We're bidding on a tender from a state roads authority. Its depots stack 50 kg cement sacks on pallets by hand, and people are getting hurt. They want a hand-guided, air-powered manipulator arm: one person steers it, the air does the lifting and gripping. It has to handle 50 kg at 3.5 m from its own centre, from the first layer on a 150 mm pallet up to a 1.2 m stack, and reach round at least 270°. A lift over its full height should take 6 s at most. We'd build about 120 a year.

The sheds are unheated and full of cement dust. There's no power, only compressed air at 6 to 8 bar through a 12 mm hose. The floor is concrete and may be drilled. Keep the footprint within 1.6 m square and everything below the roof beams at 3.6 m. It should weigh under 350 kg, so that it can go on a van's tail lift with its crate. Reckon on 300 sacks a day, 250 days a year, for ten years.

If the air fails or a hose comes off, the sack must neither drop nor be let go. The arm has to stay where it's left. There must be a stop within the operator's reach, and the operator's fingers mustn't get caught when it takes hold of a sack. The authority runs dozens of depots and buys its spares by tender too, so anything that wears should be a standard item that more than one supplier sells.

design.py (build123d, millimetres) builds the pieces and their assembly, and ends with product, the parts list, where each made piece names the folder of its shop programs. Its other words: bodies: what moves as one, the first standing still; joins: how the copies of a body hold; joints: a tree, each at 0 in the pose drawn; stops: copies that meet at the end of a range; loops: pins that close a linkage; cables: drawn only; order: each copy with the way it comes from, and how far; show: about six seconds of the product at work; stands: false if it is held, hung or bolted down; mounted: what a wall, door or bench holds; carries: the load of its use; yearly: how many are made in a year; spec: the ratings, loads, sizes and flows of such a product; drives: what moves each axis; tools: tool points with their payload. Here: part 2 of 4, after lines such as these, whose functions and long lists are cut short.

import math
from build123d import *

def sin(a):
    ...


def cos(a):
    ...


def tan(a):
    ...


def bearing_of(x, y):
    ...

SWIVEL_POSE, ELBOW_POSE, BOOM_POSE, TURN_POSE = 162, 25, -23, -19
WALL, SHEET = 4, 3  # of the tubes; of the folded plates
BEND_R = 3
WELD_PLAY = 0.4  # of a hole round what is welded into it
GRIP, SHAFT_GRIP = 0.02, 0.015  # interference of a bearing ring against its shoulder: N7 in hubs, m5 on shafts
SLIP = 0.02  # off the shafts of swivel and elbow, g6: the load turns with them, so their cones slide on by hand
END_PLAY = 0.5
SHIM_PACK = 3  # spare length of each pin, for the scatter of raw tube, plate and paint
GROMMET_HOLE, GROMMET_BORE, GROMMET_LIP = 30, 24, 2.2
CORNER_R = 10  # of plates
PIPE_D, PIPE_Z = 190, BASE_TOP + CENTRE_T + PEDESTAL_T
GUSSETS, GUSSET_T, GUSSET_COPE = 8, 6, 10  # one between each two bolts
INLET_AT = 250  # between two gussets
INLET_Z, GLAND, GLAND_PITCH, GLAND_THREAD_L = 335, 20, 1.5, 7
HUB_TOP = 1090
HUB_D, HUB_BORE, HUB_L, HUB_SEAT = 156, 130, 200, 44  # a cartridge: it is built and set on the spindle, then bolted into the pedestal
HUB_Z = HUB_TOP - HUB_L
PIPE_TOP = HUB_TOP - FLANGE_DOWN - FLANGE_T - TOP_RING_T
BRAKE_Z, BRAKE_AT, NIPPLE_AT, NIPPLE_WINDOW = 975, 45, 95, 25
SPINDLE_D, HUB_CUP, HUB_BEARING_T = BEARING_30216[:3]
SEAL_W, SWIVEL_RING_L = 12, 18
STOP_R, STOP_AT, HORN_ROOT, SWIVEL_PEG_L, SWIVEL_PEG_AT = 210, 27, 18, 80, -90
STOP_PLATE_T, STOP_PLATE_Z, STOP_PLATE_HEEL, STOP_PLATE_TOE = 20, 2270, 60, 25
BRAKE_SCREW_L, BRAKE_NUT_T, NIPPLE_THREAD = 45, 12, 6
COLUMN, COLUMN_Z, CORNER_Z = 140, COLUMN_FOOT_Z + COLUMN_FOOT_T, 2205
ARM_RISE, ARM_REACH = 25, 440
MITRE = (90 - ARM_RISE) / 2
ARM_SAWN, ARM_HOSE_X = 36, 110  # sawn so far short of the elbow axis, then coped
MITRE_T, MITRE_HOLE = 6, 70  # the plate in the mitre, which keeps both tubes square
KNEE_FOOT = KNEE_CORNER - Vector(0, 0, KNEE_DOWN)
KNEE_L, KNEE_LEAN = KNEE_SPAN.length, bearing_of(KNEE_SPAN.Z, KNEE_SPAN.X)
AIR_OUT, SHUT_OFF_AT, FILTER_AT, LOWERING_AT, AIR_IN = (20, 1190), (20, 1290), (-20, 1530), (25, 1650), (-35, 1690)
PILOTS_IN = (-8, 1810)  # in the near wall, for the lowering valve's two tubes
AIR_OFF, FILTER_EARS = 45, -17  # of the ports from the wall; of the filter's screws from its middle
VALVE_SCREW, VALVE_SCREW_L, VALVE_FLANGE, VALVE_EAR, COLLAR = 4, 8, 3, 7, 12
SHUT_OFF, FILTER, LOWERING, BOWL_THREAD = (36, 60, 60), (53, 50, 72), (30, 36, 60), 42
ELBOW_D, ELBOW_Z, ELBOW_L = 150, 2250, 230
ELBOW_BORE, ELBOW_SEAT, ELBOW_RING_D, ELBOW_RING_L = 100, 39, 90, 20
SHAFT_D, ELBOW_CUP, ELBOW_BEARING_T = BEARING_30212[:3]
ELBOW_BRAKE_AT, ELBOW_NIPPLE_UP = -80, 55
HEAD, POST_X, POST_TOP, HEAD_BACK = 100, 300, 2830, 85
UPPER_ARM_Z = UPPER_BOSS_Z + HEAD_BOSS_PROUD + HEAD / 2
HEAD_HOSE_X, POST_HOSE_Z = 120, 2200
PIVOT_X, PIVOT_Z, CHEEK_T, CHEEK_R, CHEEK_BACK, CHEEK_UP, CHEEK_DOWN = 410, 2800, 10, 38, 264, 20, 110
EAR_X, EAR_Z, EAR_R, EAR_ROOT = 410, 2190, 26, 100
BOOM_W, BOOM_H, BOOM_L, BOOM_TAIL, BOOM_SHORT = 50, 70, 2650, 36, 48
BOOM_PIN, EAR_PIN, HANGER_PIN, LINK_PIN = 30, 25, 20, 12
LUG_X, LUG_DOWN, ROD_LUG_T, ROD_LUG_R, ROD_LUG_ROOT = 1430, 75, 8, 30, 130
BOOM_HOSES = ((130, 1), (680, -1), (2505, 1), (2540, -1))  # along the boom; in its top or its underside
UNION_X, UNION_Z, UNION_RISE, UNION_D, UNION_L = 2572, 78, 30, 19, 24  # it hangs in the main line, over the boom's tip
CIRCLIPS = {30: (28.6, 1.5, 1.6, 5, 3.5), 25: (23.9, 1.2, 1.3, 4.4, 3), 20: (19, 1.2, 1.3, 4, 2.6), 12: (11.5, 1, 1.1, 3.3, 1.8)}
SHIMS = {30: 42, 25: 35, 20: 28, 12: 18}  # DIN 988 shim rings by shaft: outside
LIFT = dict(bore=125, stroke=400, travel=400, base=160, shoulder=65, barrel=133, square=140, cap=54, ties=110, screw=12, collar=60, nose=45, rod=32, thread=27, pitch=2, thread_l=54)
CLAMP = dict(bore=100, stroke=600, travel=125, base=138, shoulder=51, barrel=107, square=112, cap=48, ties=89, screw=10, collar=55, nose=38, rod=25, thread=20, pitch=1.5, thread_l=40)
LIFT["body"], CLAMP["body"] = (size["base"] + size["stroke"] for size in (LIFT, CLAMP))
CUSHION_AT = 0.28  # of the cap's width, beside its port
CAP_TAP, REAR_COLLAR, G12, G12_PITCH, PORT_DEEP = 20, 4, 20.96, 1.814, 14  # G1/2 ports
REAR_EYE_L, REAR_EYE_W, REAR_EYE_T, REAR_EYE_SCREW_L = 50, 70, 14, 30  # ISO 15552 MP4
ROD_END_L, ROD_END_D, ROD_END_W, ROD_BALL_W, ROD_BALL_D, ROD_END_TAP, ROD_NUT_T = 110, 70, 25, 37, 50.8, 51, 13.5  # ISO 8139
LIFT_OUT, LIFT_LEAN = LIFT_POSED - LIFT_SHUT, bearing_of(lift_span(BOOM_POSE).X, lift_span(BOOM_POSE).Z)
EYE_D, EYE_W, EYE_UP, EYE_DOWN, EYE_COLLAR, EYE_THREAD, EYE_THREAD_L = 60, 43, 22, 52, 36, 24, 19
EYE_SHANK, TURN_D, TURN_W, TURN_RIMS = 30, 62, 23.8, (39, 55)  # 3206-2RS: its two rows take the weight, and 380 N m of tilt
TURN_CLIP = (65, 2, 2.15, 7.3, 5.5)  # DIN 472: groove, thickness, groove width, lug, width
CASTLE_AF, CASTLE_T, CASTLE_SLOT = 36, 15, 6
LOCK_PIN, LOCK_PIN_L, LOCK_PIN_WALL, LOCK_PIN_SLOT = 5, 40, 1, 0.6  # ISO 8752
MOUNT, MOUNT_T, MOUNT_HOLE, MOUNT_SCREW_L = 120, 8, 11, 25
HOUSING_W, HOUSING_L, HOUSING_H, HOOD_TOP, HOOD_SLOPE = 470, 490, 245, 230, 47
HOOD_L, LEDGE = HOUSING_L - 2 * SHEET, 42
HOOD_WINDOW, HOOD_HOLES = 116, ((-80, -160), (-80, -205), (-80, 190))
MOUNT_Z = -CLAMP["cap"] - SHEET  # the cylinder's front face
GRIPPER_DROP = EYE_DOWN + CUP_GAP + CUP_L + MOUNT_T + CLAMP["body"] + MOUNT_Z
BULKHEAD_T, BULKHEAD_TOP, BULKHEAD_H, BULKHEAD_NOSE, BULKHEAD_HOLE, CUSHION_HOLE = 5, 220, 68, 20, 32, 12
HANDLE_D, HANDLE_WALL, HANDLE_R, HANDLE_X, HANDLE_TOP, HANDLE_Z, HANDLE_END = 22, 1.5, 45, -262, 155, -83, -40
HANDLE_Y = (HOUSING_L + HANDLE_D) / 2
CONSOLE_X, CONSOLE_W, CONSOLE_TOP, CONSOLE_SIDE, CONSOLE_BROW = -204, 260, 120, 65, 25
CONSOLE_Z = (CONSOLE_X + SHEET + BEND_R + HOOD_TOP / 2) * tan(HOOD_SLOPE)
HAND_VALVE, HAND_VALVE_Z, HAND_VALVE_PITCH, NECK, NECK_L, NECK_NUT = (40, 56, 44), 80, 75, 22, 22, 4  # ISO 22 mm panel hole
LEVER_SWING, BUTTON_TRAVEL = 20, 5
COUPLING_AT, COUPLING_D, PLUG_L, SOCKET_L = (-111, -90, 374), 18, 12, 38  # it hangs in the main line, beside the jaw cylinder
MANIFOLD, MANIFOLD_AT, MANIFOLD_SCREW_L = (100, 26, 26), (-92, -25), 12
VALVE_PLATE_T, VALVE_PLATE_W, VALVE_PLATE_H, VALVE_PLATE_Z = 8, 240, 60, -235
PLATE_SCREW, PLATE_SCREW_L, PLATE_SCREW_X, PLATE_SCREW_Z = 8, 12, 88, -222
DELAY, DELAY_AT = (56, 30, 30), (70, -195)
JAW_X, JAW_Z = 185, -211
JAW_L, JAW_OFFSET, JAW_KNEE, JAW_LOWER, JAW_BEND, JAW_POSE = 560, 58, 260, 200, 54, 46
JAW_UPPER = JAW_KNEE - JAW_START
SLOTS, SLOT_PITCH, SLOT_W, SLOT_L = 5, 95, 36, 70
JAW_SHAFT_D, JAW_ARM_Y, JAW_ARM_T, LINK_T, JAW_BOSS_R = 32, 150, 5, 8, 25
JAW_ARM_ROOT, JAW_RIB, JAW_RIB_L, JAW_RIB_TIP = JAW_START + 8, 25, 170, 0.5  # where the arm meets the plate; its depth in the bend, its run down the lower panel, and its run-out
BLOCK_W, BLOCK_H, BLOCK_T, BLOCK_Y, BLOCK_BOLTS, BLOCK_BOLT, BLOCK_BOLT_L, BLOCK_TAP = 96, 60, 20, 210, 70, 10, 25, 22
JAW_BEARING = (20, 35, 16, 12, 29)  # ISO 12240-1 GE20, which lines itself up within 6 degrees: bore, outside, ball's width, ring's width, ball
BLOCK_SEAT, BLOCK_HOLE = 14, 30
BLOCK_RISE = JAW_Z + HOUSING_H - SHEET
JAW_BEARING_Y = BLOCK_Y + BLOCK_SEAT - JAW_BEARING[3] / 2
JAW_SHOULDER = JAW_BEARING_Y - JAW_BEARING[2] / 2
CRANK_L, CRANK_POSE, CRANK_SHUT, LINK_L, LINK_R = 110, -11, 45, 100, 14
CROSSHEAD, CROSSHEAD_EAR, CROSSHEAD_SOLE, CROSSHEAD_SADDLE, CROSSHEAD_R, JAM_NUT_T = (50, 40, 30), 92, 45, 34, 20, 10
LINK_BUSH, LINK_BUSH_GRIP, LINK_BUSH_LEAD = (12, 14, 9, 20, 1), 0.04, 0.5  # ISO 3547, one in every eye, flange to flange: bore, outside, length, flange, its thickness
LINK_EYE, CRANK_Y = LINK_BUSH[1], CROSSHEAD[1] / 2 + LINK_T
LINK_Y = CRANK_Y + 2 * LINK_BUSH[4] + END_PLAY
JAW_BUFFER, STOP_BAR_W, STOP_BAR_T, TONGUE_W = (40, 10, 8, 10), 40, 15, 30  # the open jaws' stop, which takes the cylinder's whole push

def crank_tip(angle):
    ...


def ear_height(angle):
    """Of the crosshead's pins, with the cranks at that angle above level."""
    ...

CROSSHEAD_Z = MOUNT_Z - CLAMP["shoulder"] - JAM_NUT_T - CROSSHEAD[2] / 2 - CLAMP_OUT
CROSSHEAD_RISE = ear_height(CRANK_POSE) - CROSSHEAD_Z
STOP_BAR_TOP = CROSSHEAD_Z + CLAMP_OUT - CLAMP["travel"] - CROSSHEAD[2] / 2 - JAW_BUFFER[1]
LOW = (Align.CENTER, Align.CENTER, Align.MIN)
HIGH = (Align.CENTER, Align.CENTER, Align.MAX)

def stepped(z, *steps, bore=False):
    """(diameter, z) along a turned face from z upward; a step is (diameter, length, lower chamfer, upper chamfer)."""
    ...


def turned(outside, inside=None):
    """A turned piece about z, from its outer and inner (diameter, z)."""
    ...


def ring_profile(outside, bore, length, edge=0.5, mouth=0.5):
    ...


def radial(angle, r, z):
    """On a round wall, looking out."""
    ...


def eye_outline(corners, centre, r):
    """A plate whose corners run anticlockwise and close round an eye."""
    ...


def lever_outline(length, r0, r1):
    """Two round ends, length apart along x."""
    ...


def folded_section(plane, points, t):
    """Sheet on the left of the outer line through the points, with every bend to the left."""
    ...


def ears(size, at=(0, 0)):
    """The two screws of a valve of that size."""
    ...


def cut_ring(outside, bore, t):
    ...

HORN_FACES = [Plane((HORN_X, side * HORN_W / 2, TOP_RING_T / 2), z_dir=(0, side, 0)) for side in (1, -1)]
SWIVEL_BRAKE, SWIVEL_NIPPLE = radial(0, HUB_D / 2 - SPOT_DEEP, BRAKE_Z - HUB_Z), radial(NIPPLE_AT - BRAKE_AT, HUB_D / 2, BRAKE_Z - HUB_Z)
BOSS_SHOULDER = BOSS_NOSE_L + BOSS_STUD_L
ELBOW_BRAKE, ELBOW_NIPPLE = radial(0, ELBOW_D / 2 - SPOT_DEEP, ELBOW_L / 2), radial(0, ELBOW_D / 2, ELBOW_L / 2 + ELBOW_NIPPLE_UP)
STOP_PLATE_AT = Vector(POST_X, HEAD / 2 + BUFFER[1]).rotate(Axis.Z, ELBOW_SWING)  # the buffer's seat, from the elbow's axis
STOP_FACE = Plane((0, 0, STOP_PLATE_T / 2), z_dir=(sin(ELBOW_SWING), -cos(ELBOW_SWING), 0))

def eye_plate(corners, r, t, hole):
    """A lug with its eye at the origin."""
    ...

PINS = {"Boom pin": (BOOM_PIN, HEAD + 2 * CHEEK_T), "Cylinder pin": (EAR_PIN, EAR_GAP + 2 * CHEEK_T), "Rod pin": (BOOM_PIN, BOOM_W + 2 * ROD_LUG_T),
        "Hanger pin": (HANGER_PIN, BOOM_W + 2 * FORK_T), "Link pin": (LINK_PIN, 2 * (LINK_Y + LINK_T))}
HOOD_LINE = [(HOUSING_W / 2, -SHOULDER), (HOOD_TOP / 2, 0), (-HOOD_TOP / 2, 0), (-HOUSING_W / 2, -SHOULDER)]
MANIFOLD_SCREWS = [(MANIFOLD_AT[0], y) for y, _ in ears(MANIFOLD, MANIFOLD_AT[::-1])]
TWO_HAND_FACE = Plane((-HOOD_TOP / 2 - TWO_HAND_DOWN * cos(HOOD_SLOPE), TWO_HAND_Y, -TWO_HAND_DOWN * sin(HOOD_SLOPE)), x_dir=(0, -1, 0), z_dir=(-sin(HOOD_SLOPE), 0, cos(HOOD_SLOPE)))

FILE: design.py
def make_hood():
    with BuildPart() as hood:
        extrude(folded_section(Plane.XZ, HOOD_LINE, SHEET), amount=HOOD_L / 2, both=True)
        with BuildSketch():
            RectangleRounded(HOOD_WINDOW, HOOD_WINDOW, CORNER_R)
        extrude(amount=-SHEET, mode=Mode.SUBTRACT)
        with Locations(*HOOD_HOLES):
            Hole(GROMMET_HOLE / 2)
        with Locations(*MANIFOLD_SCREWS):
            Hole((VALVE_SCREW + END_PLAY) / 2)
        with Locations(TWO_HAND_FACE):
            Hole((NECK + END_PLAY) / 2, 2 * SHEET)
    return hood.part


END_PLATE_LINE = [(HOUSING_W / 2, SHEET + BEND_R - HOUSING_H), *HOOD_LINE, (-HOUSING_W / 2, SHEET + BEND_R - HOUSING_H)]
BLOCK_BOLTS_X = [side * JAW_X + half * BLOCK_BOLTS / 2 for side in (-1, 1) for half in (-1, 1)]
PLATE_SCREWS = [(side * PLATE_SCREW_X, PLATE_SCREW_Z) for side in (-1, 1)]
LEDGE_HOLES_AT = HOUSING_L / 2 - BLOCK_Y - BLOCK_T / 2


def make_end_plate():
    """Its outer face lies on z = 0, and the ledge for the bearing blocks is folded up."""
    root = SHEET + BEND_R
    with BuildPart() as plate:
        extrude(folded_section(Plane.YZ, [(-HOUSING_H, LEDGE), (-HOUSING_H, 0), (2 * root - HOUSING_H, 0)], SHEET), amount=HOUSING_W / 2, both=True)
        with BuildSketch():
            Polygon(*END_PLATE_LINE, align=None)
        extrude(amount=SHEET)
        with Locations(*PLATE_SCREWS):
            Hole((PLATE_SCREW + 1) / 2)
        with Locations(*[Plane((x, -HOUSING_H, LEDGE_HOLES_AT), z_dir=(0, -1, 0)) for x in BLOCK_BOLTS_X]):
            Hole((BLOCK_BOLT + 1) / 2, 2 * SHEET)
    return plate.part


def make_bulkhead():
    """It holds the cylinder plate, and its tongue reaches down to the stop bar."""
    tip = STOP_BAR_TOP - STOP_BAR_T + SHEET
    with BuildPart() as bulkhead:
        with BuildSketch():
            Polygon((0, tip), (TONGUE_W / 2, tip), (TONGUE_W / 2, -BULKHEAD_H - CORNER_R), (TONGUE_W / 2 + CORNER_R, -BULKHEAD_H), (MOUNT / 2, -BULKHEAD_H),
                    (BULKHEAD_TOP / 2, -BULKHEAD_NOSE), (BULKHEAD_TOP / 2, 0), (0, 0), align=None)
            mirror(about=Plane.YZ)
        extrude(amount=BULKHEAD_T)
        with Locations((0, -CLAMP["cap"] / 2)):
            Hole(BULKHEAD_HOLE / 2)
        with Locations(*[(side * CUSHION_AT * CLAMP["square"], -CLAMP["cap"] / 2) for side in (-1, 1)]):
            Hole(CUSHION_HOLE / 2)  # for the cushion screw's driver
    return bulkhead.part


def make_stop_bar():
    with BuildPart() as bar:
        Box(MOUNT, STOP_BAR_W, STOP_BAR_T, align=HIGH)
        Hole(JAW_BUFFER[2] / 2)
    return bar.part


HANDLE_LINE = [(HANDLE_END, -HANDLE_Y, HANDLE_Z), (HANDLE_X, -HANDLE_Y, HANDLE_Z), (HANDLE_X, -HANDLE_Y, HANDLE_TOP),
               (HANDLE_X, HANDLE_Y, HANDLE_TOP), (HANDLE_X, HANDLE_Y, HANDLE_Z), (HANDLE_END, HANDLE_Y, HANDLE_Z)]


def make_handle():
    with BuildPart() as handle:
        with BuildLine() as path:
            FilletPolyline(*HANDLE_LINE, radius=HANDLE_R)
        with BuildSketch(Plane(HANDLE_LINE[0], z_dir=(-1, 0, 0))):
            Circle(HANDLE_D / 2)
            Circle(HANDLE_D / 2 - HANDLE_WALL, mode=Mode.SUBTRACT)
        sweep(path=path.line)
    return handle.part


CONSOLE_L = CONSOLE_TOP - CONSOLE_Z
CONSOLE_FLANGE = [(0, 0), (CONSOLE_L, 0), (CONSOLE_L, CONSOLE_BROW), (CONSOLE_SIDE * tan(HOOD_SLOPE), CONSOLE_SIDE)]
CONSOLE_HOLES = [(HAND_VALVE_Z - CONSOLE_Z, k * HAND_VALVE_PITCH) for k in (-1, 0, 1)]


def make_console():
    """A channel along x with its back on z = 0; each flange is the polygon, in x and the height above its bend."""
    root, half = SHEET + BEND_R, CONSOLE_W / 2
    with BuildPart() as console:
        extrude(folded_section(Plane.YZ, [(-half, 2 * root), (-half, 0), (half, 0), (half, 2 * root)], SHEET), amount=CONSOLE_L, dir=(1, 0, 0))
        split(bisect_by=Plane.XY.offset(root), keep=Keep.BOTTOM)
        with BuildSketch(Plane.XZ.offset(half - SHEET), Plane.XZ.offset(-half)):
            Polygon(*[(x, root + z) for x, z in CONSOLE_FLANGE], align=None)
        extrude(amount=SHEET)
        with Locations(*CONSOLE_HOLES):
            Hole((NECK + END_PLAY) / 2)
    return console.part


DELAY_SCREWS = ears(DELAY, DELAY_AT)


def make_valve_plate():
    with BuildPart() as plate:
        with BuildSketch():
            with Locations((0, VALVE_PLATE_Z + VALVE_PLATE_H / 2)):
                RectangleRounded(VALVE_PLATE_W, VALVE_PLATE_H, CORNER_R / 2)
        extrude(amount=VALVE_PLATE_T)
        with Locations(*PLATE_SCREWS):
            Hole(PLATE_SCREW / 2)
        with Locations(*DELAY_SCREWS):
            Hole(VALVE_SCREW / 2)
    return plate.part


# ======== Jaws ========
def make_bearing_block():
    """The shaft comes from +z, and the sole lies towards -y."""
    with BuildPart() as block:
        with Locations((0, BLOCK_H / 2 - BLOCK_RISE)):
            Box(BLOCK_W, BLOCK_H, BLOCK_T, align=LOW)
        with Locations((0, 0, BLOCK_T)):
            CounterBoreHole(BLOCK_HOLE / 2, (JAW_BEARING[1] - GRIP) / 2, BLOCK_SEAT)
        with Locations(*[Plane((side * BLOCK_BOLTS / 2, -BLOCK_RISE, BLOCK_T / 2), z_dir=(0, -1, 0)) for side in (-1, 1)]):
            CounterBoreHole((BLOCK_BOLT - 1.5) / 2, BLOCK_BOLT / 2, BLOCK_TAP)
    return block.part


JOURNAL = BLOCK_Y + BLOCK_T - JAW_SHOULDER
JAW_SHAFT = (stepped(-JAW_SHOULDER - JOURNAL, (JAW_BEARING[0] + SHAFT_GRIP, JOURNAL, 1, 0), (JAW_SHAFT_D, 2 * JAW_SHOULDER, 1, 1), (JAW_BEARING[0] + SHAFT_GRIP, JOURNAL, 0, 1)), None)


def make_jaw_shaft():
    return turned(*JAW_SHAFT)


def make_jaw_plate():
    """The upper panel's outer face lies on z = 0, from its top edge at x = 0; the lower panel is folded up."""
    lower = Plane((JAW_UPPER, 0, 0), x_dir=(cos(JAW_BEND), 0, sin(JAW_BEND)), z_dir=(-sin(JAW_BEND), 0, cos(JAW_BEND)))
    with BuildPart() as jaw:
        line = [(0, 0), (JAW_UPPER, 0), (JAW_UPPER + JAW_LOWER * cos(JAW_BEND), JAW_LOWER * sin(JAW_BEND))]
        extrude(folded_section(Plane.XZ, line, SHEET), amount=JAW_L / 2, both=True)
        fillet(jaw.edges().filter_by(lambda edge: math.isclose(edge.length, SHEET)), CORNER_R)
        for panel, width in ((Plane.XY, JAW_UPPER), (lower, JAW_LOWER)):
            with BuildSketch(panel):
                with Locations((width / 2, 0)):
                    with GridLocations(0, SLOT_PITCH, 1, SLOTS):
                        SlotOverall(SLOT_L, SLOT_W)
            extrude(amount=SHEET, mode=Mode.SUBTRACT)
    return jaw.part


def make_jaw_arm():
    """It follows the plate round its bend as a rib, and runs out so that the sack slides over it."""
    face, relief = JAW_OFFSET - SHEET, 2 * BEND_R
    bend, down, inward = Vector(JAW_KNEE - SHEET * tan(JAW_BEND / 2), face), Vector(cos(JAW_BEND), -sin(JAW_BEND)), Vector(-sin(JAW_BEND), -cos(JAW_BEND))
    tip = bend + down * JAW_RIB_L
    corners = [bend - Vector(tan(JAW_BEND / 2), 1) * JAW_RIB, tip + inward * JAW_RIB_TIP, tip, bend + down * relief, bend - (relief, 0), (JAW_ARM_ROOT, face)]
    return eye_plate(corners, JAW_BOSS_R, JAW_ARM_T, JAW_SHAFT_D + WELD_PLAY)


BUSH_EYE = (LINK_EYE / 2, LINK_EYE / 2 + LINK_BUSH_LEAD)  # reamed, with a lead-in on the upper face, where the bush's flange lies
CROSSHEAD_EYES = [(side * CROSSHEAD_EAR, CROSSHEAD_RISE, LINK_T) for side in (-1, 1)]


def make_crank():
    with BuildPart() as crank:
        extrude(lever_outline(CRANK_L, JAW_BOSS_R, LINK_R), amount=LINK_T)
        Hole((JAW_SHAFT_D + WELD_PLAY) / 2)
        with Locations((CRANK_L, 0, LINK_T)):
            CounterSinkHole(*BUSH_EYE, counter_sink_angle=90)
    return crank.part


def make_link():
    with BuildPart() as link:
        extrude(lever_outline(LINK_L, LINK_R, LINK_R), amount=LINK_T)
        with Locations((0, 0, LINK_T), (LINK_L, 0, LINK_T)):
            CounterSinkHole(*BUSH_EYE, counter_sink_angle=90)
    return link.part


def make_crosshead_block():
    with BuildPart() as block:
        Box(*CROSSHEAD)
        Hole(CLAMP["thread"] / 2)
    return block.part


def make_crosshead_cheek():
    half, outer, inner = CROSSHEAD[2] / 2, CROSSHEAD_EAR + LINK_R, CROSSHEAD_EAR - LINK_R
    with BuildPart() as cheek:
        with BuildSketch():
            with BuildLine():
                FilletPolyline((0, -half), (CROSSHEAD_SOLE, -half), (outer, outer - CROSSHEAD_SOLE - half), (outer, CROSSHEAD_RISE), radius=CROSSHEAD_R)
                ThreePointArc((outer, CROSSHEAD_RISE), (CROSSHEAD_EAR, CROSSHEAD_RISE + LINK_R), (inner, CROSSHEAD_RISE))
                FilletPolyline((inner, CROSSHEAD_RISE), (inner, inner - CROSSHEAD_SADDLE + half), (CROSSHEAD_SADDLE, half), (0, half), radius=CROSSHEAD_R)
                mirror(about=Plane.YZ)
            make_face()
        extrude(amount=LINK_T)
        with Locations(*CROSSHEAD_EYES):
            CounterSinkHole(*BUSH_EYE, counter_sink_angle=90)
    return cheek.part


# ======== Bought: fasteners, bearings and seals ========
HEXAGONS = {8: (13, 5.3), 10: (16, 6.4), 16: (24, 10)}  # ISO 4017: across flats, head


def hexagon(af, height):
    """With its corners turned off at both ends."""
    with BuildPart() as part:
        with BuildSketch():
            RegularPolygon(af / 2, 6, major_radius=False)
        extrude(amount=height)
        add(turned([(af - 0.1, 0), (1.2 * af, 0.07 * af), (1.2 * af, height - 0.07 * af), (af - 0.1, height)]), mode=Mode.INTERSECT)
    return part.part


def make_hex_bolt(d, length):
    with BuildPart() as bolt:
        add(hexagon(*HEXAGONS[d]))
        add(turned(stepped(-length, (d, length, 0.6, 0))))
    return bolt.part


def make_socket_screw(d, length, head, key):
    """ISO 4762, or ISO 4026 if it has no head."""
    with BuildPart() as screw:
        add(turned(stepped(-length, (d, length, 0.6, 0), *[(head, d, 0, d / 10)] * bool(head))))
        with BuildSketch(Plane.XY.offset(d * bool(head))):
            RegularPolygon(key / 2, 6, major_radius=False)
        extrude(amount=-d / 2, mode=Mode.SUBTRACT)
    return screw.part


def make_nut(d, af, height):
    with BuildPart() as nut:
        add(hexagon(af, height))
        Hole(d / 2)
    return nut.part


def make_lock_nut():
    """ISO 10511 M4, with its nylon ring on top."""
    with BuildPart() as nut:
        add(hexagon(7, 3.2))
        add(turned(stepped(3.2, (6.6, 1.8, 0, 0.5))))
        Hole(VALVE_SCREW / 2)
    return nut.part


def make_lock_washer(outside, bore, t):
    """Pressed flat."""
    with BuildPart() as washer:
        add(cut_ring(outside, bore, t))
        with Locations((outside / 2, 0)):
            Box(outside, 1.5, 4 * t, rotation=(20, 0, 0), mode=Mode.SUBTRACT)
    return washer.part


def make_castle_nut():
    with BuildPart() as nut:
        add(make_nut(EYE_THREAD, CASTLE_AF, CASTLE_T))
        for angle in (0, 60, 120):
            Box(2 * CASTLE_AF, LOCK_PIN + END_PLAY, CASTLE_SLOT, rotation=(0, 0, angle), align=LOW, mode=Mode.SUBTRACT)
    return nut.part


def make_lock_pin():
    with BuildPart() as pin:
        Cylinder(LOCK_PIN / 2, LOCK_PIN_L, align=HIGH)
        chamfer(pin.edges().filter_by(GeomType.CIRCLE), LOCK_PIN_WALL, LOCK_PIN_WALL / 2)
        Hole(LOCK_PIN / 2 - LOCK_PIN_WALL)
        with Locations((0, -LOCK_PIN / 2, 0)):
            Box(LOCK_PIN_SLOT, LOCK_PIN, LOCK_PIN_L, align=HIGH, mode=Mode.SUBTRACT)
    return pin.part


def make_slotted_nut(d, outside, face, width, slot, deep):
    with BuildPart() as nut:
        add(turned([(outside - 2, 0), (outside, 1), (outside, width - (outside - face) / 3), (face, width)], [(d, 0), (d, width)]))
        with PolarLocations(outside / 2, 4):
            Box(2 * deep, slot, 3 * width, mode=Mode.SUBTRACT)
    return nut.part


def make_tab_washer(washer, nut):
    """Its inner tab lies on +x, and the tab on -x is folded down into the nut's slot."""
    d, outside, face, t, tab, across = washer
    with BuildPart() as part:
        with BuildSketch():
            Circle(face / 2)
            with PolarLocations(face / 2, 17, start_angle=180):
                Rectangle(outside - face, nut[4] - 1)
            with Locations((-outside / 2 - nut[1] / 2, 0)):
                Rectangle(outside, nut[4], mode=Mode.SUBTRACT)
            Circle(d / 2 + 0.1, mode=Mode.SUBTRACT)
            with Locations((across - d / 2, 0)):
                Rectangle(d - across + 2, tab, align=(Align.MIN, Align.CENTER))
        extrude(amount=t)
        with Locations((t / 2 - nut[1] / 2, 0, 0)):
            Box(t, nut[4] - 1, nut[3] / 2, align=HIGH)
    return part.part


def make_circlip(d):
    groove, t, _, lug, width = CIRCLIPS[d]
    with BuildPart() as ring:
        with BuildSketch():
            with Locations((0, 0.2 * width)):
                Circle(groove / 2 + 0.8 * width)
            with Locations((0, -0.3 * groove)):
                Rectangle(3 * lug, groove, align=(Align.CENTER, Align.MAX))
            Circle(groove / 2 + lug, mode=Mode.INTERSECT)
            Circle(groove / 2, mode=Mode.SUBTRACT)
            Rectangle(0.9 * lug, groove, align=(Align.CENTER, Align.MAX), mode=Mode.SUBTRACT)
            with Locations(*[(side * lug, -math.sqrt((groove + lug) ** 2 / 4 - lug**2)) for side in (-1, 1)]):
                Circle(lug / 5, mode=Mode.SUBTRACT)  # for the pliers
        extrude(amount=t)
    return ring.part


def make_shim_pack(d):
    """Picked at assembly, to leave the pin its end play; drawn as one ring."""
    return cut_ring(SHIMS[d], d + 0.1, SHIM_PACK)


def make_cup(bore, outside, width, cone, cup, rollers, roller, angle, lean, apex, slant):
    """A taper roller bearing's outer ring, with its back on z = 0."""
    return turned(stepped(0, (outside, cup, 1.5, 0)), [(0.08 + 2 * (z - apex) * tan(angle), z) for z in (0, cup)])


def make_cone(bore, outside, width, cone, cup, rollers, roller, angle, lean, apex, slant):
    """The inner ring with its rollers and cage, with its back on z = width."""
    half, long = angle - lean, 0.68 * cone
    low, high = width - 0.87 * cone, width - 0.19 * cone
    small, large = (0.1 + 2 * (z - apex) * tan(lean - half) for z in (low, high))
    cage, flare = (bore + outside) / 4 + 0.2 * roller, 0.41 * cone * tan(lean)
    with BuildPart() as ring:
        with Locations((0, 0, (low + high) / 2)):
            Cone(cage - flare, cage + flare, 0.82 * cone)
            Cone(cage - flare - 0.12 * roller, cage + flare - 0.12 * roller, 0.82 * cone, mode=Mode.SUBTRACT)
        with Locations(*[Rot(0, 0, 360 * k / rollers) * Pos(0, 0, apex) * Rot(0, lean, 0) * Pos(0, 0, slant) for k in range(rollers)]):
            Cone((slant - long / 2) * tan(half), (slant + long / 2) * tan(half), long)
        ribs = [(small + 0.24 * roller, width - cone), (small + 0.24 * roller, low), (small, low), (large, high), (large + 0.7 * roller, high), (large + 0.7 * roller, width)]
        add(turned(ribs, stepped(width - cone, (bore, cone, 0, 2), bore=True)))
    return ring.part


def make_turn_inner_ring():
    return turned(*ring_profile(TURN_RIMS[0], EYE_SHANK, TURN_W, 0.3, 0.6))


def make_turn_outer_ring():
    """With its balls and both seals, which aren't drawn apart."""
    rim = (TURN_RIMS[1], 0.5, 0, 0)
    return turned(stepped(0, (TURN_D, TURN_W, 1, 1)), stepped(0, rim, (TURN_RIMS[0] + 0.04, TURN_W - 1, 0, 0), rim, bore=True))


def make_bore_circlip():
    groove, t, _, lug, width = TURN_CLIP
    with BuildPart() as ring:
        with BuildSketch():
            Circle(groove / 2)
            with Locations((0, -0.15 * width)):
                Circle(groove / 2 - 0.7 * width, mode=Mode.SUBTRACT)
            with Locations((0, lug / 2 - groove / 2)):
                Rectangle(4 * lug, 1.5 * lug)
            Circle(groove / 2, mode=Mode.INTERSECT)
            Rectangle(2 * lug, groove, align=(Align.CENTER, Align.MAX), mode=Mode.SUBTRACT)
            with Locations(*[(side * 1.5 * lug, 0.85 * lug - groove / 2) for side in (-1, 1)]):
                Circle(lug / 6, mode=Mode.SUBTRACT)  # for the pliers
        extrude(amount=t)
    return ring.part


def bearing_ball(bore, width, ball):
    with BuildPart() as part:
        Sphere(ball / 2)
        Cylinder(ball, width, mode=Mode.INTERSECT)
        Hole(bore / 2)
    return part.part


def make_jaw_bearing_ball():
    return bearing_ball(*JAW_BEARING[::2])


def make_jaw_bearing_ring():
    _, outside, _, width, ball = JAW_BEARING
    with BuildPart() as ring:
        add(turned(stepped(-width / 2, (outside, width, 0.5, 0.5))))
        Sphere(ball / 2 + 0.02, mode=Mode.SUBTRACT)
    return ring.part


def make_lip_seal(shaft, outside):
    """ISO 6194 type A, with its air side on z = 0."""
    room, w = (outside - shaft) / 2, SEAL_W
    case = [(0.93, 0), (1, 0.1), (1, 0.9), (0.93, 1), (0.76, 1), (0.72, 0.95), (0.72, 0.28)]
    lip = [(0.3, 0.28), (0.25, 0.42), (0.3, 0.56), (0.36, 0.88), (0.3, 0.95), (0.23, 0.95), (0, 0.72), (0.205, 0.28), (0.22, 0)]
    with BuildPart() as seal:
        with BuildSketch(Plane.XZ):
            Polygon(*[(shaft / 2 + a * room, b * w) for a, b in case], *[(shaft / 2 + a * w, b * w) for a, b in lip], align=None)
        revolve(axis=Axis.Z)
    return seal.part


def make_bush(bore, outside, length, flange, t):
    """Its flange seats on z = 0."""
    return turned(stepped(t - length, (outside, length - t, 0.6, 0), (flange, t, 0, 0)), stepped(t - length, (bore, length, 0.6, 0.6), bore=True))


def make_link_bush():
    """Wrapped from strip, and as much over size as it is before pressing; its flange seats on z = 0."""
    bore, outside, length, flange, t = LINK_BUSH
    return turned(stepped(t - length, (outside + LINK_BUSH_GRIP, length - t, 0.3, 0), (flange, t, 0, 0)), stepped(t - length, (bore, length, 0, 0.5), bore=True))


def make_grommet(wall):
    """The wall's outer face lies on z = 0."""
    lip = (GROMMET_HOLE + 4, GROMMET_LIP, 0.6, 0.6)
    return turned(stepped(-wall - lip[1], lip, (GROMMET_HOLE, wall, 0, 0), lip), stepped(-wall - lip[1], (GROMMET_BORE, wall + 2 * lip[1], 1, 1), bore=True))


def make_inlet_gland():
    """Body, seal and dome nut, tightened on the 12 mm tube; drawn as one piece."""
    with BuildPart() as gland:
        add(turned(stepped(-GLAND_THREAD_L, (GLAND, GLAND_THREAD_L, 0.8, 0), (20.5, 24, 0, 2.5))))
        add(hexagon(24, 5.8))
        with Locations((0, 0, 9)):
            add(hexagon(24, 11))
        Hole(6)
    return gland.part


def make_handle_plug():
    return turned(stepped(-12, (HANDLE_D - 2 * HANDLE_WALL + 0.5, 12, 1, 0), (HANDLE_D, 4, 0, 1.5)))


def make_buffer(d, height, stud, length):
    return turned(stepped(-length, (stud, length, 0.6, 0), (d, height, 0, 2)))


def make_grease_nipple():
    with BuildPart() as nipple:
        add(hexagon(7, 3))
        add(turned([(4.8, -5.5), (NIPPLE_THREAD, -4.9), (NIPPLE_THREAD, 3), (4.9, 4.4), (4.9, 5.8), (6.5, 6.8), (6.5, 7.9), (3.2, 10.5)]))
        Hole(1)
    return nipple.part


# ======== Bought: cylinders ========
def cylinder_cap(size, collar_l):
    """Its mounting face lies on z = 0 and its port faces +y."""
    with BuildPart() as cap:
        with BuildSketch():
            RectangleRounded(size["square"], size["square"], size["square"] / 10)
        extrude(amount=-size["cap"])
        Cylinder(size["collar"] / 2, collar_l, align=LOW)
        with GridLocations(size["ties"], size["ties"], 2, 2):
            Hole(size["screw"] / 2)  # tapped through, for the tie rods and the mounting screws
        with Locations(Plane((0, size["square"] / 2, -size["cap"] / 2), x_dir=(1, 0, 0), z_dir=(0, 1, 0))):
            Hole(G12 / 2, PORT_DEEP)
            Hole(5, size["square"] / 2 - size["bore"] / 3)
            with Locations((CUSHION_AT * size["square"], 0)):
                Hole(3, 2)  # cushion screw
        with Locations((0, size["bore"] / 3 + 5, -size["cap"])):
            Cylinder(4, size["cap"] / 2, align=LOW, mode=Mode.SUBTRACT)  # from the port into the barrel
    return cap.part


def make_front_cap(size):
    with BuildPart() as cap:
        add(cylinder_cap(size, size["nose"]))
        Hole(size["rod"] / 2 + 0.05)
    return cap.part


def make_rear_cap(size):
    return cylinder_cap(size, REAR_COLLAR)


def make_barrel(size):
    return cut_ring(size["barrel"], size["bore"], size["body"] - 2 * size["cap"])


def make_tie_rod(size):
    return turned(stepped(-CAP_TAP, (size["screw"], size["body"] - 2 * size["cap"] + 2 * CAP_TAP, 0.6, 0.6)))


def make_piston_rod(size):
    """Drawn in, with the cylinder's front face on z = 0."""
    start, length = size["cap"] - size["body"] + 0.1, size["base"] - 2 * size["cap"] - 0.2
    with BuildPart() as rod:
        add(turned(stepped(start, (size["bore"] - 0.1, length, 1, 1), (size["rod"], size["shoulder"] - start - length, 0, 0), (size["thread"], size["thread_l"], 0, 1.2))))
        with Locations(*[(side * (size["rod"] - 2), 0, size["shoulder"]) for side in (-1, 1)]):
            Box(size["rod"], size["rod"], 10, align=HIGH, mode=Mode.SUBTRACT)  # spanner flats
    return rod.part


def make_rear_eye():
    """The pin's axis is y, and the flange faces +z."""
    with BuildPart() as eye:
        with BuildSketch(Plane.XY.offset(REAR_EYE_L)):
            RectangleRounded(LIFT["square"], LIFT["square"], LIFT["square"] / 10)
        extrude(amount=-REAR_EYE_T)
        extrude(Plane.XZ * eye_outline([(35, REAR_EYE_L - REAR_EYE_T), (-35, REAR_EYE_L - REAR_EYE_T)], (0, 0), EAR_PIN), amount=REAR_EYE_W / 2, both=True)
        with Locations(Plane.XZ):
            Hole(EAR_PIN / 2)
        with Locations((0, 0, REAR_EYE_L)):
            Hole(LIFT["collar"] / 2 + 0.1, REAR_COLLAR + 1)
            with GridLocations(LIFT["ties"], LIFT["ties"], 2, 2):
                Hole((LIFT["screw"] + 1.5) / 2, REAR_EYE_T)
    return eye.part


def make_rod_end():
    """The ball's centre is the origin, the pin's axis is y, and the shank points to -z."""
    with BuildPart() as end:
        with Locations(Plane.XZ):
            Cylinder(ROD_END_D / 2, ROD_END_W)
        add(turned([(40, -ROD_END_L), (40, -50), (ROD_END_W - 1, -30)]))
        with Locations((0, 0, -ROD_END_L)):
            add(hexagon(41, 15))
            Cylinder(LIFT["thread"] / 2, ROD_END_TAP, align=LOW, mode=Mode.SUBTRACT)
        Sphere(ROD_BALL_D / 2 + 0.02, rotation=(90, 0, 0), mode=Mode.SUBTRACT)
    return end.part


def make_rod_end_ball():
    return bearing_ball(BOOM_PIN, ROD_BALL_W, ROD_BALL_D)


# ======== Bought: valves, each with its push-in ports as (foot of the collar, direction, tube) ========
FRONT, UP, DOWN, LEFT, RIGHT = (0, 0, 1), (0, 1, 0), (0, -1, 0), (-1, 0, 0), (1, 0, 0)
FILTER_PORT = SHUT_OFF_AT[0] - FILTER_AT[0]
SHUT_OFF_PORTS = {"in": ((0, -SHUT_OFF[1] / 2, AIR_OFF), DOWN, 12), "out": ((0, SHUT_OFF[1] / 2, AIR_OFF), UP, 12)}
FILTER_PORTS = {"in": ((FILTER_PORT, 6, AIR_OFF), DOWN, 12), "out": ((-FILTER_PORT, 26, AIR_OFF), UP, 10)}
LOWERING_PORTS = {"in": ((0, LOWERING[1] / 2, AIR_OFF - 7), UP, 6), "out": ((0, LOWERING[1] / 2, AIR_OFF + 7), UP, 6)}
G38, G14, G14_PITCH, G18, G18_PITCH, STUD_L, STUD_DEEP, STUD_NECK = 16.66, 13.16, 1.337, 9.73, 0.907, 8, 11, 9  # ISO 228; G3/8 has the pitch of G1/4
MANIFOLD_PORTS = {"jaws": ((-39, 0, MANIFOLD[2]), FRONT, 8), "back": ((-13, 0, MANIFOLD[2]), FRONT, 6), "in": ((13, 0, MANIFOLD[2]), FRONT, 10)}
MANIFOLD_OUTLET, THROTTLE_L = Plane((40, 0, MANIFOLD[2]), x_dir=UP, z_dir=FRONT), 28
THROTTLE_PORTS = {"out": ((0, 0, THROTTLE_L), FRONT, 10)}
BACK, CROWN = HAND_VALVE[2], (0, HAND_VALVE[1] / 2, HAND_VALVE[2] / 2)
JAW_VALVE_PORTS = {"in": ((-8, 17, BACK), FRONT, 8), "shut": ((10, -3, BACK), FRONT, 8), "free": ((10, 17, BACK), FRONT, 6), "open": ((-8, -12, BACK), FRONT, 8), "ask": (CROWN, UP, 6)}
STOP_VALVE_PORTS = {"in": (CROWN, UP, 10), "out": ((-12, 12, BACK), FRONT, 10)}
LIFT_VALVE_PORTS = {"in": (CROWN, UP, 10), "up": ((8, -8, BACK), FRONT, 10), "down": ((8, 14, BACK), FRONT, 6)}
TWO_HAND_PORTS = {"in": ((8, 10, BACK), FRONT, 8), "out": ((-8, 10, BACK), FRONT, 8)}
DELAY_PORTS = {"in": ((10, DELAY[1] / 2, 20), UP, 6), "out": ((-12, DELAY[1] / 2, 20), UP, 6), "on": ((-12, 0, DELAY[2]), FRONT, 6)}
BANJO_D, BANJO_L, BANJO_AF, BANJO_HEAD, LOCK_BLOCK = 28, 52, 24, 8, (30, 40, 30)
TEE_L, TEE_AF, BRANCH_D, EASE_L, EXHAUST_L = 36, 27, 22, 34, 26
TEE_TOP, TEE_BRANCH = Plane.XY.offset(TEE_L + BANJO_HEAD), Plane((26, 0, 22), x_dir=UP, z_dir=RIGHT)
EASE_PORTS, EASE_OUTLET = {"pilot": ((0, 0, STUD_NECK + EASE_L), FRONT, 6)}, Plane((18, 0, STUD_NECK + EASE_L / 2), z_dir=RIGHT)
LOCK_Z = BANJO_L - LOCK_BLOCK[2] / 2
LIFT_LOCK_PORTS = {"in": ((LOCK_BLOCK[0] / 2, 4, LOCK_Z), RIGHT, 10), "on": ((LOCK_BLOCK[0] / 2, -12, LOCK_Z), RIGHT, 6), "pilot": ((-LOCK_BLOCK[0] / 2, 0, LOCK_Z), LEFT, 6)}
LOCK_SENSE = Plane((0, LOCK_BLOCK[1] / 2, LOCK_Z), x_dir=RIGHT, z_dir=UP)
SET_DOWN_PORTS, SET_DOWN_INLET = {"out": ((-11, 0, 36), LEFT, 6)}, Plane((0, -18, 20), x_dir=RIGHT, z_dir=DOWN)
SHUTTLE_PORTS = {"a": ((6, 0, 17), RIGHT, 6), "b": ((6, 0, 31), RIGHT, 6)}
EXHAUST_PORTS = {"pilot": ((BANJO_D / 2 - 3, 0, EXHAUST_L / 2), RIGHT, 6)}
UNION_PORTS = {"in": ((0, 0, -UNION_L / 2), (0, 0, -1), 10), "out": ((0, 0, UNION_L / 2), FRONT, 10)}

SOCKET_PORTS, PLUG_PORTS = {"in": ((0, 0, SOCKET_L), FRONT, 10)}, {"out": ((0, 0, -PLUG_L), (0, 0, -1), 10)}
PLUG_BORE, PLUG_NOSE, PLUG_NOSE_L = 7.2, 12, 20
JAW_LOCK_PORTS = {"in": ((BANJO_D / 2 - 3, 0, 43), RIGHT, 8), "pilot": ((BANJO_D / 2 - 3, 0, 27), RIGHT, 6)}


def ported(body, ports):
    with BuildPart() as valve:
        add(body)
        for foot, way, d in ports.values():
            with Locations(Plane(foot, z_dir=way)):
                Cylinder(d / 2 + 3, COLLAR, align=LOW)
                Cylinder(d / 2, COLLAR, align=LOW, mode=Mode.SUBTRACT)
    return valve.part


def valve_body(size, *round_parts, flange=0):
    """A block on a two-screw flange on z = 0; round_parts: (place, steps) of its knobs, bonnets and silencers."""
    with BuildPart() as body:
        Box(*size, align=LOW)
        fillet(body.edges().filter_by(Axis.Z), 2)
        with BuildSketch():
            with Locations((0, flange)):
                SlotOverall(size[0] + 4 * VALVE_EAR, 2 * VALVE_EAR)
        extrude(amount=VALVE_FLANGE)
        with Locations(*[(x, y, VALVE_FLANGE) for x, y in ears(size, (0, flange))]):
            Hole((VALVE_SCREW + END_PLAY) / 2, VALVE_FLANGE)
        for place, steps in round_parts:
            with Locations(place):
                add(turned(stepped(0, *steps)))
    return body.part


def button_valve(size, ports, *round_parts):
    """A valve on the column, bored in its face for its button's stem."""
    with BuildPart() as body:
        add(valve_body(size, *round_parts))
        with Locations((0, 0, size[2])):
            Hole(LEVER_BALL / 2 + 0.05, 3 * BUTTON_TRAVEL)
    return ported(body.part, ports)


def make_shut_off_valve():
    """Its silencer points away from the filter's bowl, which drains and unscrews downward."""
    return button_valve(SHUT_OFF, SHUT_OFF_PORTS, (Plane((SHUT_OFF[0] / 2, 18, AIR_OFF), z_dir=RIGHT), [(14, 24, 0, 3)]))


def make_filter_regulator():
    knob = Plane((0, FILTER[1] / 2, AIR_OFF), z_dir=UP)
    with BuildPart() as body:
        add(valve_body(FILTER, (knob, [(46, 16, 0, 4), (36, 34, 0, 3)]), flange=FILTER_EARS))
        with Locations((0, 16, AIR_OFF)):
            Box(2 * FILTER_PORT + 20, 20, 20)  # the swivel elbows
        with Locations((0, 0, FILTER[2])):
            Hole(G18 / 2, 10)  # G1/8, for the gauge
        with Locations(Plane((0, -FILTER[1] / 2, AIR_OFF), z_dir=DOWN)):
            Hole(BOWL_THREAD / 2, 10)
    return ported(body.part, FILTER_PORTS)


def make_filter_bowl():
    return turned([(BOWL_THREAD, -8), (BOWL_THREAD, 0), (44, 0), (44, 65), (30, 80), (10, 82), (10, 95)], [(36, -8), (36, 64), (26, 77), (4, 79), (4, 95)])


def make_gauge():
    with BuildPart() as gauge:
        add(turned(stepped(-8, (G18, 8, 0.6, 0), (12, 6, 0, 0), (41, 22, 2, 1))))
        with Locations((0, 0, 28)):
            Hole(18, 1)
    return gauge.part


def banjo(length, af=BANJO_AF):
    """A valve body that swivels on a hollow bolt in a G1/2 port on z = 0; a socket takes the bolt's head from the end."""
    with BuildPart() as body:
        add(turned(stepped(-10, (G12, 10, 1, 0), (BANJO_D, length, 1, 1))))
        with Locations((0, 0, length)):
            add(hexagon(af, BANJO_HEAD))
    return body.part


def screw_in(stud, *steps):
    """A round valve on a stud that screws into a port on z = 0."""
    af = 22 if stud == G38 else 17
    with BuildPart() as body:
        add(turned(stepped(-STUD_L, (stud, STUD_L, 0.6, 0), (af - 1, STUD_NECK, 0, 0), *steps)))
        add(hexagon(af, 7))
    return body.part


def branched(body, face, d, stud):
    """With a boss of that diameter, tapped in that face for another valve's stud."""
    with BuildPart() as valve:
        add(body)
        with Locations(face):
            Cylinder(d / 2, STUD_DEEP + 5, align=HIGH)
            Hole(stud / 2, STUD_DEEP)
    return valve.part


def make_port_tee():
    with BuildPart() as tee:
        add(branched(banjo(TEE_L, TEE_AF), TEE_BRANCH, BRANCH_D, G38))
        with Locations(TEE_TOP):
            Hole(G12 / 2, STUD_DEEP)
    return tee.part


def make_ease_valve():
    return ported(branched(screw_in(G38, (28, EASE_L, 2, 2)), EASE_OUTLET, BRANCH_D, G38), EASE_PORTS)


ADJUSTER = [(6, 5, 0, 0), (14, 8, 1, 1)]


def make_no_load_valve():
    return screw_in(G38, (26, 28, 2, 4), *ADJUSTER)


def make_lift_lock_valve():
    with BuildPart() as body:
        add(banjo(BANJO_L))
        with Locations((0, 0, BANJO_L)):
            Box(*LOCK_BLOCK, align=HIGH)
        with Locations(LOCK_SENSE):
            Hole(G18 / 2, STUD_DEEP)
    return ported(body.part, LIFT_LOCK_PORTS)


def make_jaw_lock_valve():
    return ported(banjo(BANJO_L), JAW_LOCK_PORTS)


def make_exhaust_throttle():
    return ported(banjo(EXHAUST_L), EXHAUST_PORTS)


def make_supply_plug():
    """Its hose tail points to +z."""
    with BuildPart() as plug:
        add(turned(stepped(0, (9, 5, 1, 0), (12, 3, 1, 0), (9, 3, 0, 0), (12, 10, 0, 0), (18, 30, 1, 1)), stepped(0, (7, 35, 0, 0), (12, 16, 0, 0), bore=True)))
    return plug.part


def make_manifold():
    with BuildPart() as body:
        add(valve_body(MANIFOLD))
        with Locations(MANIFOLD_OUTLET):
            Hole(G14 / 2, STUD_DEEP)
    return ported(body.part, MANIFOLD_PORTS)


def make_tube_union():
    with BuildPart() as body:
        add(turned(stepped(-UNION_L / 2, (UNION_D, UNION_L, 1, 1))))
        Hole(4)
    return ported(body.part, UNION_PORTS)


def make_coupling_socket():
    """With its sliding sleeve; its mouth lies on z = 0."""
    inside = stepped(0, (PLUG_NOSE + 0.1, PLUG_NOSE_L + 1, 0.5, 0), (PLUG_BORE, SOCKET_L - PLUG_NOSE_L - 1, 0, 0), bore=True)
    return ported(turned(stepped(0, (COUPLING_D + 3, PLUG_NOSE_L, 1, 1), (COUPLING_D, SOCKET_L - PLUG_NOSE_L, 0, 1)), inside), SOCKET_PORTS)


def make_coupling_plug():
    outside = stepped(-PLUG_L, (COUPLING_D, PLUG_L, 1, 1), (PLUG_NOSE, PLUG_NOSE_L, 0, 1))
    return ported(turned(outside, [(PLUG_BORE, -PLUG_L), (PLUG_BORE, PLUG_NOSE_L)]), PLUG_PORTS)


def make_shuttle_valve():
    return ported(screw_in(G18, (18, 30, 1, 1)), SHUTTLE_PORTS)


def make_set_down_valve():
    return ported(branched(screw_in(G18, (28, 40, 2, 4), *ADJUSTER), SET_DOWN_INLET, 16, G18), SET_DOWN_PORTS)


def make_delay_valve():
    return ported(valve_body(DELAY, (Pos(12, 0, DELAY[2]), ADJUSTER)), DELAY_PORTS)


def make_lift_throttle():
    """It screws into a G1/4 port on z = 0, and its needle points to +x."""
    with BuildPart() as body:
        add(screw_in(G14, (16, THROTTLE_L - STUD_NECK, 0, 0)))
        with Locations(Plane.YZ.shift_origin((0, 0, 17))):
            add(turned(stepped(0, (10, 14, 0, 0), (5, 5, 0, 0), (12, 5, 0.5, 0.5))))
    return ported(body.part, THROTTLE_PORTS)


LEVER_BALL, LEVER_L, KNOB_THREAD, KNOB_DEEP = 14, 28, 6, 10  # the knobs stay behind the handle
LEVER_AT, BUTTON_AT, BUTTON_CAP = 4 - NECK_L, -NECK_L - BUTTON_TRAVEL, 8


def hand_valve(ports, lever_seat):
    """Its shoulder lies behind the panel on z = 0, and its neck points to -z."""
    with BuildPart() as body:
        Box(*HAND_VALVE, align=LOW)
        fillet(body.edges().filter_by(Axis.Z), 2)
        Cylinder(NECK / 2, NECK_L, align=HIGH)
        if lever_seat:
            with Locations((0, 0, LEVER_AT)):
                Sphere(LEVER_BALL / 2 + 0.05, mode=Mode.SUBTRACT)
        else:
            Cylinder(LEVER_BALL / 2 + 0.05, NECK_L, align=HIGH, mode=Mode.SUBTRACT)
    return ported(body.part, ports)


def make_jaw_valve():
    return hand_valve(JAW_VALVE_PORTS, True)


def make_lift_valve():
    return hand_valve(LIFT_VALVE_PORTS, True)


def make_stop_valve():
    return hand_valve(STOP_VALVE_PORTS, False)


def make_two_hand_valve():
    return hand_valve(TWO_HAND_PORTS, False)


def make_valve_lever():
    with BuildPart() as handle:
        Sphere(LEVER_BALL / 2)
        Cylinder(KNOB_THREAD / 2, LEVER_L, align=HIGH)
    return handle.part


def make_stop_plunger():
    return turned(stepped(BUTTON_AT - KNOB_DEEP, (KNOB_THREAD, KNOB_DEEP, 0.6, 0), (LEVER_BALL, NECK_L - 0.1, 0, 0)))


def make_two_hand_button():
    """The panel nut passes over its cap."""
    return turned(stepped(BUTTON_AT - BUTTON_CAP, (NECK - 2, BUTTON_CAP, 2, 0), (LEVER_BALL, NECK_L - 0.1, 0, 0)))


def make_lowering_valve():
    """A guard ring stands round its button, so that it takes a fingertip to press it."""
    with BuildPart() as body:
        add(button_valve(LOWERING, LOWERING_PORTS))
        with Locations((0, 0, LOWERING[2])):
            add(cut_ring(LOWERING[0] - 1, NECK + 2, BUTTON_TRAVEL + BUTTON_CAP + 2))
    return body.part


def push_button(cap):
    """The valve's face lies on z = 0."""
    return turned(stepped(-2 * BUTTON_TRAVEL, (LEVER_BALL, 3 * BUTTON_TRAVEL, 0.5, 0), cap))


def make_lowering_button():
    return push_button((NECK, BUTTON_CAP, 0, 2))


def make_lock_out_knob():
    return push_button((40, 14, 0, 5))


def knob(profile):
    """Its tapped end lies on z = 0."""
    with BuildPart() as part:
        add(turned(profile))
        Hole(KNOB_THREAD / 2, KNOB_DEEP)
    return part.part


def make_lever_knob():
    return knob([(12, -32), (20, -27), (18, -12), (10, 0)])


def make_stop_button():
    return knob([(20, -14), (34, -11), (40, -5), (40, 0)])


# ======== Where things stand ========
def at(origin, x=(1, 0, 0), z=(0, 0, 1)):
    return Plane(origin, x_dir=x, z_dir=z).location


def upright(x, y, z, angle=0):
    """For a plate that stands across y with its far face at y, turned by angle in its own plane."""
    return at((x, y, z), (cos(angle), 0, sin(angle)), (0, -1, 0))


def pair(x, z, gap, t, angle=0):
    """Two upright plates with that gap between them: first the one on +y."""
    return [upright(x, gap / 2 + t, z, angle), upright(x, -gap / 2, z, angle)]


def facing(x, y, z):
    """For a round piece on y that looks away from y = 0."""
    return at((x, y, z), z=(0, math.copysign(1, y), 0))


FLIP = Rot(180, 0, 0)
WORLD = Location()
F_COLUMN = Rot(0, 0, SWIVEL_POSE)
F_ELBOW = F_COLUMN * Pos(ARM_REACH, 0, 0)
F_HEAD = F_ELBOW * Rot(0, 0, ELBOW_POSE)
F_BOOM = F_HEAD * Pos(PIVOT_X, 0, PIVOT_Z) * Rot(0, -BOOM_POSE, 0)
F_EAR = F_HEAD * Pos(EAR_X, 0, EAR_Z) * Rot(0, 90 - LIFT_LEAN, 0)
F_LIFT = F_EAR * Pos(0, 0, REAR_EYE_L + LIFT["body"]) * Rot(0, 0, 180)
F_HANGER = F_BOOM * Pos(BOOM_L, 0, 0) * Rot(0, BOOM_POSE, 0)
F_GRIPPER = F_HANGER * Pos(0, 0, -GRIPPER_DROP) * Rot(0, 0, 180 + TURN_POSE)
F_CLAMP = F_GRIPPER * Pos(0, 0, MOUNT_Z) * FLIP
F_CROSSHEAD = F_GRIPPER * Pos(0, 0, CROSSHEAD_Z)
F_SIDES = [F_GRIPPER, F_GRIPPER * Rot(0, 0, 180)]
F_ARM = F_COLUMN * Pos(0, 0, CORNER_Z) * Rot(0, -ARM_RISE, 0)
F_MITRE = F_COLUMN * Pos(0, 0, CORNER_Z) * Rot(0, MITRE, 0) * Pos(0, 0, -MITRE_T / 2)
F_KNEE = F_COLUMN * Pos(KNEE_FOOT) * Rot(0, KNEE_LEAN - 90, 0)
F_AIR = F_COLUMN * upright(0, -COLUMN / 2, 0)
F_ENDS = [side * at((0, -HOUSING_L / 2, 0), (-1, 0, 0), (0, 1, 0)) for side in F_SIDES]
F_VALVES = F_ENDS[0] * Pos(0, 0, SHEET + VALVE_PLATE_T)
F_HUB, F_ELBOW_HUB, F_TOP_RING = Pos(0, 0, HUB_Z) * Rot(0, 0, BRAKE_AT), F_ELBOW * Pos(0, 0, ELBOW_Z) * Rot(0, 0, ELBOW_BRAKE_AT), Pos(0, 0, PIPE_TOP) * Rot(0, 0, STOP_AT)
F_STOP_PLATES = [F_ELBOW * Pos(0, 0, STOP_PLATE_Z) * side * Pos(STOP_PLATE_AT.X, STOP_PLATE_AT.Y, -STOP_PLATE_T / 2) for side in (WORLD, FLIP)]
F_BUFFERS = [F_TOP_RING * face.location for face in HORN_FACES] + [plate * STOP_FACE.location for plate in F_STOP_PLATES]
F_BRAKES = [radial(BRAKE_AT, (SPINDLE_D - SLIP) / 2, BRAKE_Z).location, F_ELBOW_HUB * radial(0, (SHAFT_D - SLIP) / 2, ELBOW_L / 2).location]
F_BOSSES = [frame * spot.offset(-BOSS_SHOULDER).location for frame, spot in ((F_HUB, SWIVEL_BRAKE), (F_ELBOW_HUB, ELBOW_BRAKE))]
F_NIPPLES = [F_HUB * SWIVEL_NIPPLE.location, F_ELBOW_HUB * ELBOW_NIPPLE.location]
F_BLOCKS = [side * upright(JAW_X, 0, JAW_Z) * Rot(0, turn, 0) * Pos(0, 0, -BLOCK_Y - BLOCK_T) for side in F_SIDES for turn in (0, 180)]
F_BLOCK_BOLTS = [end * at((x, -HOUSING_H, LEDGE_HOLES_AT), z=DOWN) for end in F_ENDS for x in BLOCK_BOLTS_X]
F_JAW_BEARINGS = [block * Pos(0, 0, BLOCK_Y + BLOCK_T - JAW_BEARING_Y) for block in F_BLOCKS]
F_HAND = [F_GRIPPER * at((CONSOLE_X + SHEET, k * HAND_VALVE_PITCH, HAND_VALVE_Z), (0, 1, 0), (1, 0, 0)) for k in (-1, 0, 1)]
F_SUPPLY = at((-2260, -1950, 9), (0, 0, 1), (cos(20), sin(20), 0))
F_LEVERS = [F_HAND[k] * Pos(0, 0, LEVER_AT) for k in (0, 2)]
F_TWO_HAND = F_GRIPPER * TWO_HAND_FACE.location * FLIP * Pos(0, 0, SHEET)
F_LOWERING, F_LOCK_OUT = F_AIR * Pos(*LOWERING_AT, LOWERING[2]), F_AIR * Pos(*SHUT_OFF_AT, SHUT_OFF[2])
F_LINKS = [side * upright(crank_tip(CRANK_POSE).X, 0, crank_tip(CRANK_POSE).Z, bearing_of(CROSSHEAD_EAR - crank_tip(CRANK_POSE).X, ear_height(CRANK_POSE) - crank_tip(CRANK_POSE).Z)) for side in F_SIDES]
# Cranks and cheeks turn their upper faces outward, and the links theirs inward; each pair begins on +y.
F_CRANKS = [side * upright(JAW_X, 0, JAW_Z, 180 - CRANK_POSE) * turn * Pos(0, 0, CRANK_Y - LINK_T) for side in F_SIDES for turn in (FLIP, WORLD)]
F_CHEEKS = [F_CROSSHEAD * Rot(0, 0, turn) * upright(0, LINK_T - CRANK_Y, 0) for turn in (180, 0)]
F_LINK_PLATES = [link * turn * Pos(0, 0, -LINK_Y - LINK_T) for link in F_LINKS for turn in (WORLD, FLIP)]
F_LINK_BUSHES = ([crank * Pos(CRANK_L, 0, LINK_T) for crank in F_CRANKS] + [cheek * Pos(*eye) for cheek in F_CHEEKS for eye in CROSSHEAD_EYES]
                 + [link * Pos(x, 0, LINK_T) for link in F_LINK_PLATES for x in (0, LINK_L)])
F_STOP_BAR = F_GRIPPER * Pos(0, 0, STOP_BAR_TOP) * Rot(0, 0, 90)
F_PINS = {"Boom pin": [F_BOOM], "Cylinder pin": [F_EAR], "Rod pin": [F_BOOM * Pos(LUG_X, 0, -LUG_DOWN)], "Hanger pin": [F_HANGER],
          "Link pin": [link * Pos(x, 0, 0) * Rot(90, 0, 0) for link in F_LINKS for x in (0, LINK_L)]}
SWIVEL_BEARINGS = [Pos(0, 0, HUB_TOP - HUB_SEAT), Pos(0, 0, HUB_Z + HUB_SEAT) * FLIP]
ELBOW_BEARINGS = [F_ELBOW * Pos(0, 0, ELBOW_Z + ELBOW_L - ELBOW_SEAT), F_ELBOW * Pos(0, 0, ELBOW_Z + ELBOW_SEAT) * FLIP]
F_GUSSETS = [Rot(0, 0, 360 * k / GUSSETS) for k in range(GUSSETS)]
F_INLET = radial(INLET_AT, PIPE_D / 2, INLET_Z).location
GROMMETS = [F_AIR * Pos(*AIR_OUT), F_AIR * Pos(*AIR_IN), F_ARM * Pos(ARM_HOSE_X, 0, COLUMN / 2),
            F_HEAD * facing(HEAD_HOSE_X, -HEAD / 2, UPPER_ARM_Z), F_HEAD * Pos(POST_X, 0, POST_TOP + WALL), F_HEAD * facing(POST_X, -HEAD / 2, POST_HOSE_Z),
            *[F_BOOM * at((x, 0, side * BOOM_H / 2), z=(0, 0, side)) for x, side in BOOM_HOSES], F_COLUMN * facing(PILOTS_IN[0], COLUMN / 2, PILOTS_IN[1])]
HOOD_GROMMETS = [F_GRIPPER * Pos(*hole) for hole in HOOD_HOLES]


def rear_of(frame, size):
    return frame * Pos(0, 0, -size["body"]) * Rot(0, 180, 0)


def port_of(cap, size):
    """On a cylinder cap's port, with x towards the barrel."""
    return cap * at((0, size["square"] / 2, -size["cap"] / 2), (0, 0, -1), (0, 1, 0))


def corners(size):
    return [Pos(a * size["ties"] / 2, b * size["ties"] / 2) for a in (1, -1) for b in (1, -1)]


def pinned(name):
    return [frame * upright(0, PINS[name][1] / 2, 0) for frame in F_PINS[name]]


def shimmed(name):
    return [place * Pos(0, 0, PINS[name][1]) for place in pinned(name)]


def clipped(name):
    return [place * Pos(0, 0, SHIM_PACK + END_PLAY + 0.05) for place in shimmed(name)]


LIFT_REAR, CLAMP_REAR = rear_of(F_LIFT, LIFT), rear_of(F_CLAMP, CLAMP) * Rot(0, 0, -90)
F_TEE, F_MANIFOLD = port_of(LIFT_REAR, LIFT), F_GRIPPER * Pos(*MANIFOLD_AT) * Rot(0, 0, 90)
F_LIFT_LOCK, F_EASE = F_TEE * TEE_TOP.location, F_TEE * TEE_BRANCH.location
F_SET_DOWN, F_NO_LOAD = F_LIFT_LOCK * LOCK_SENSE.location, F_EASE * EASE_OUTLET.location
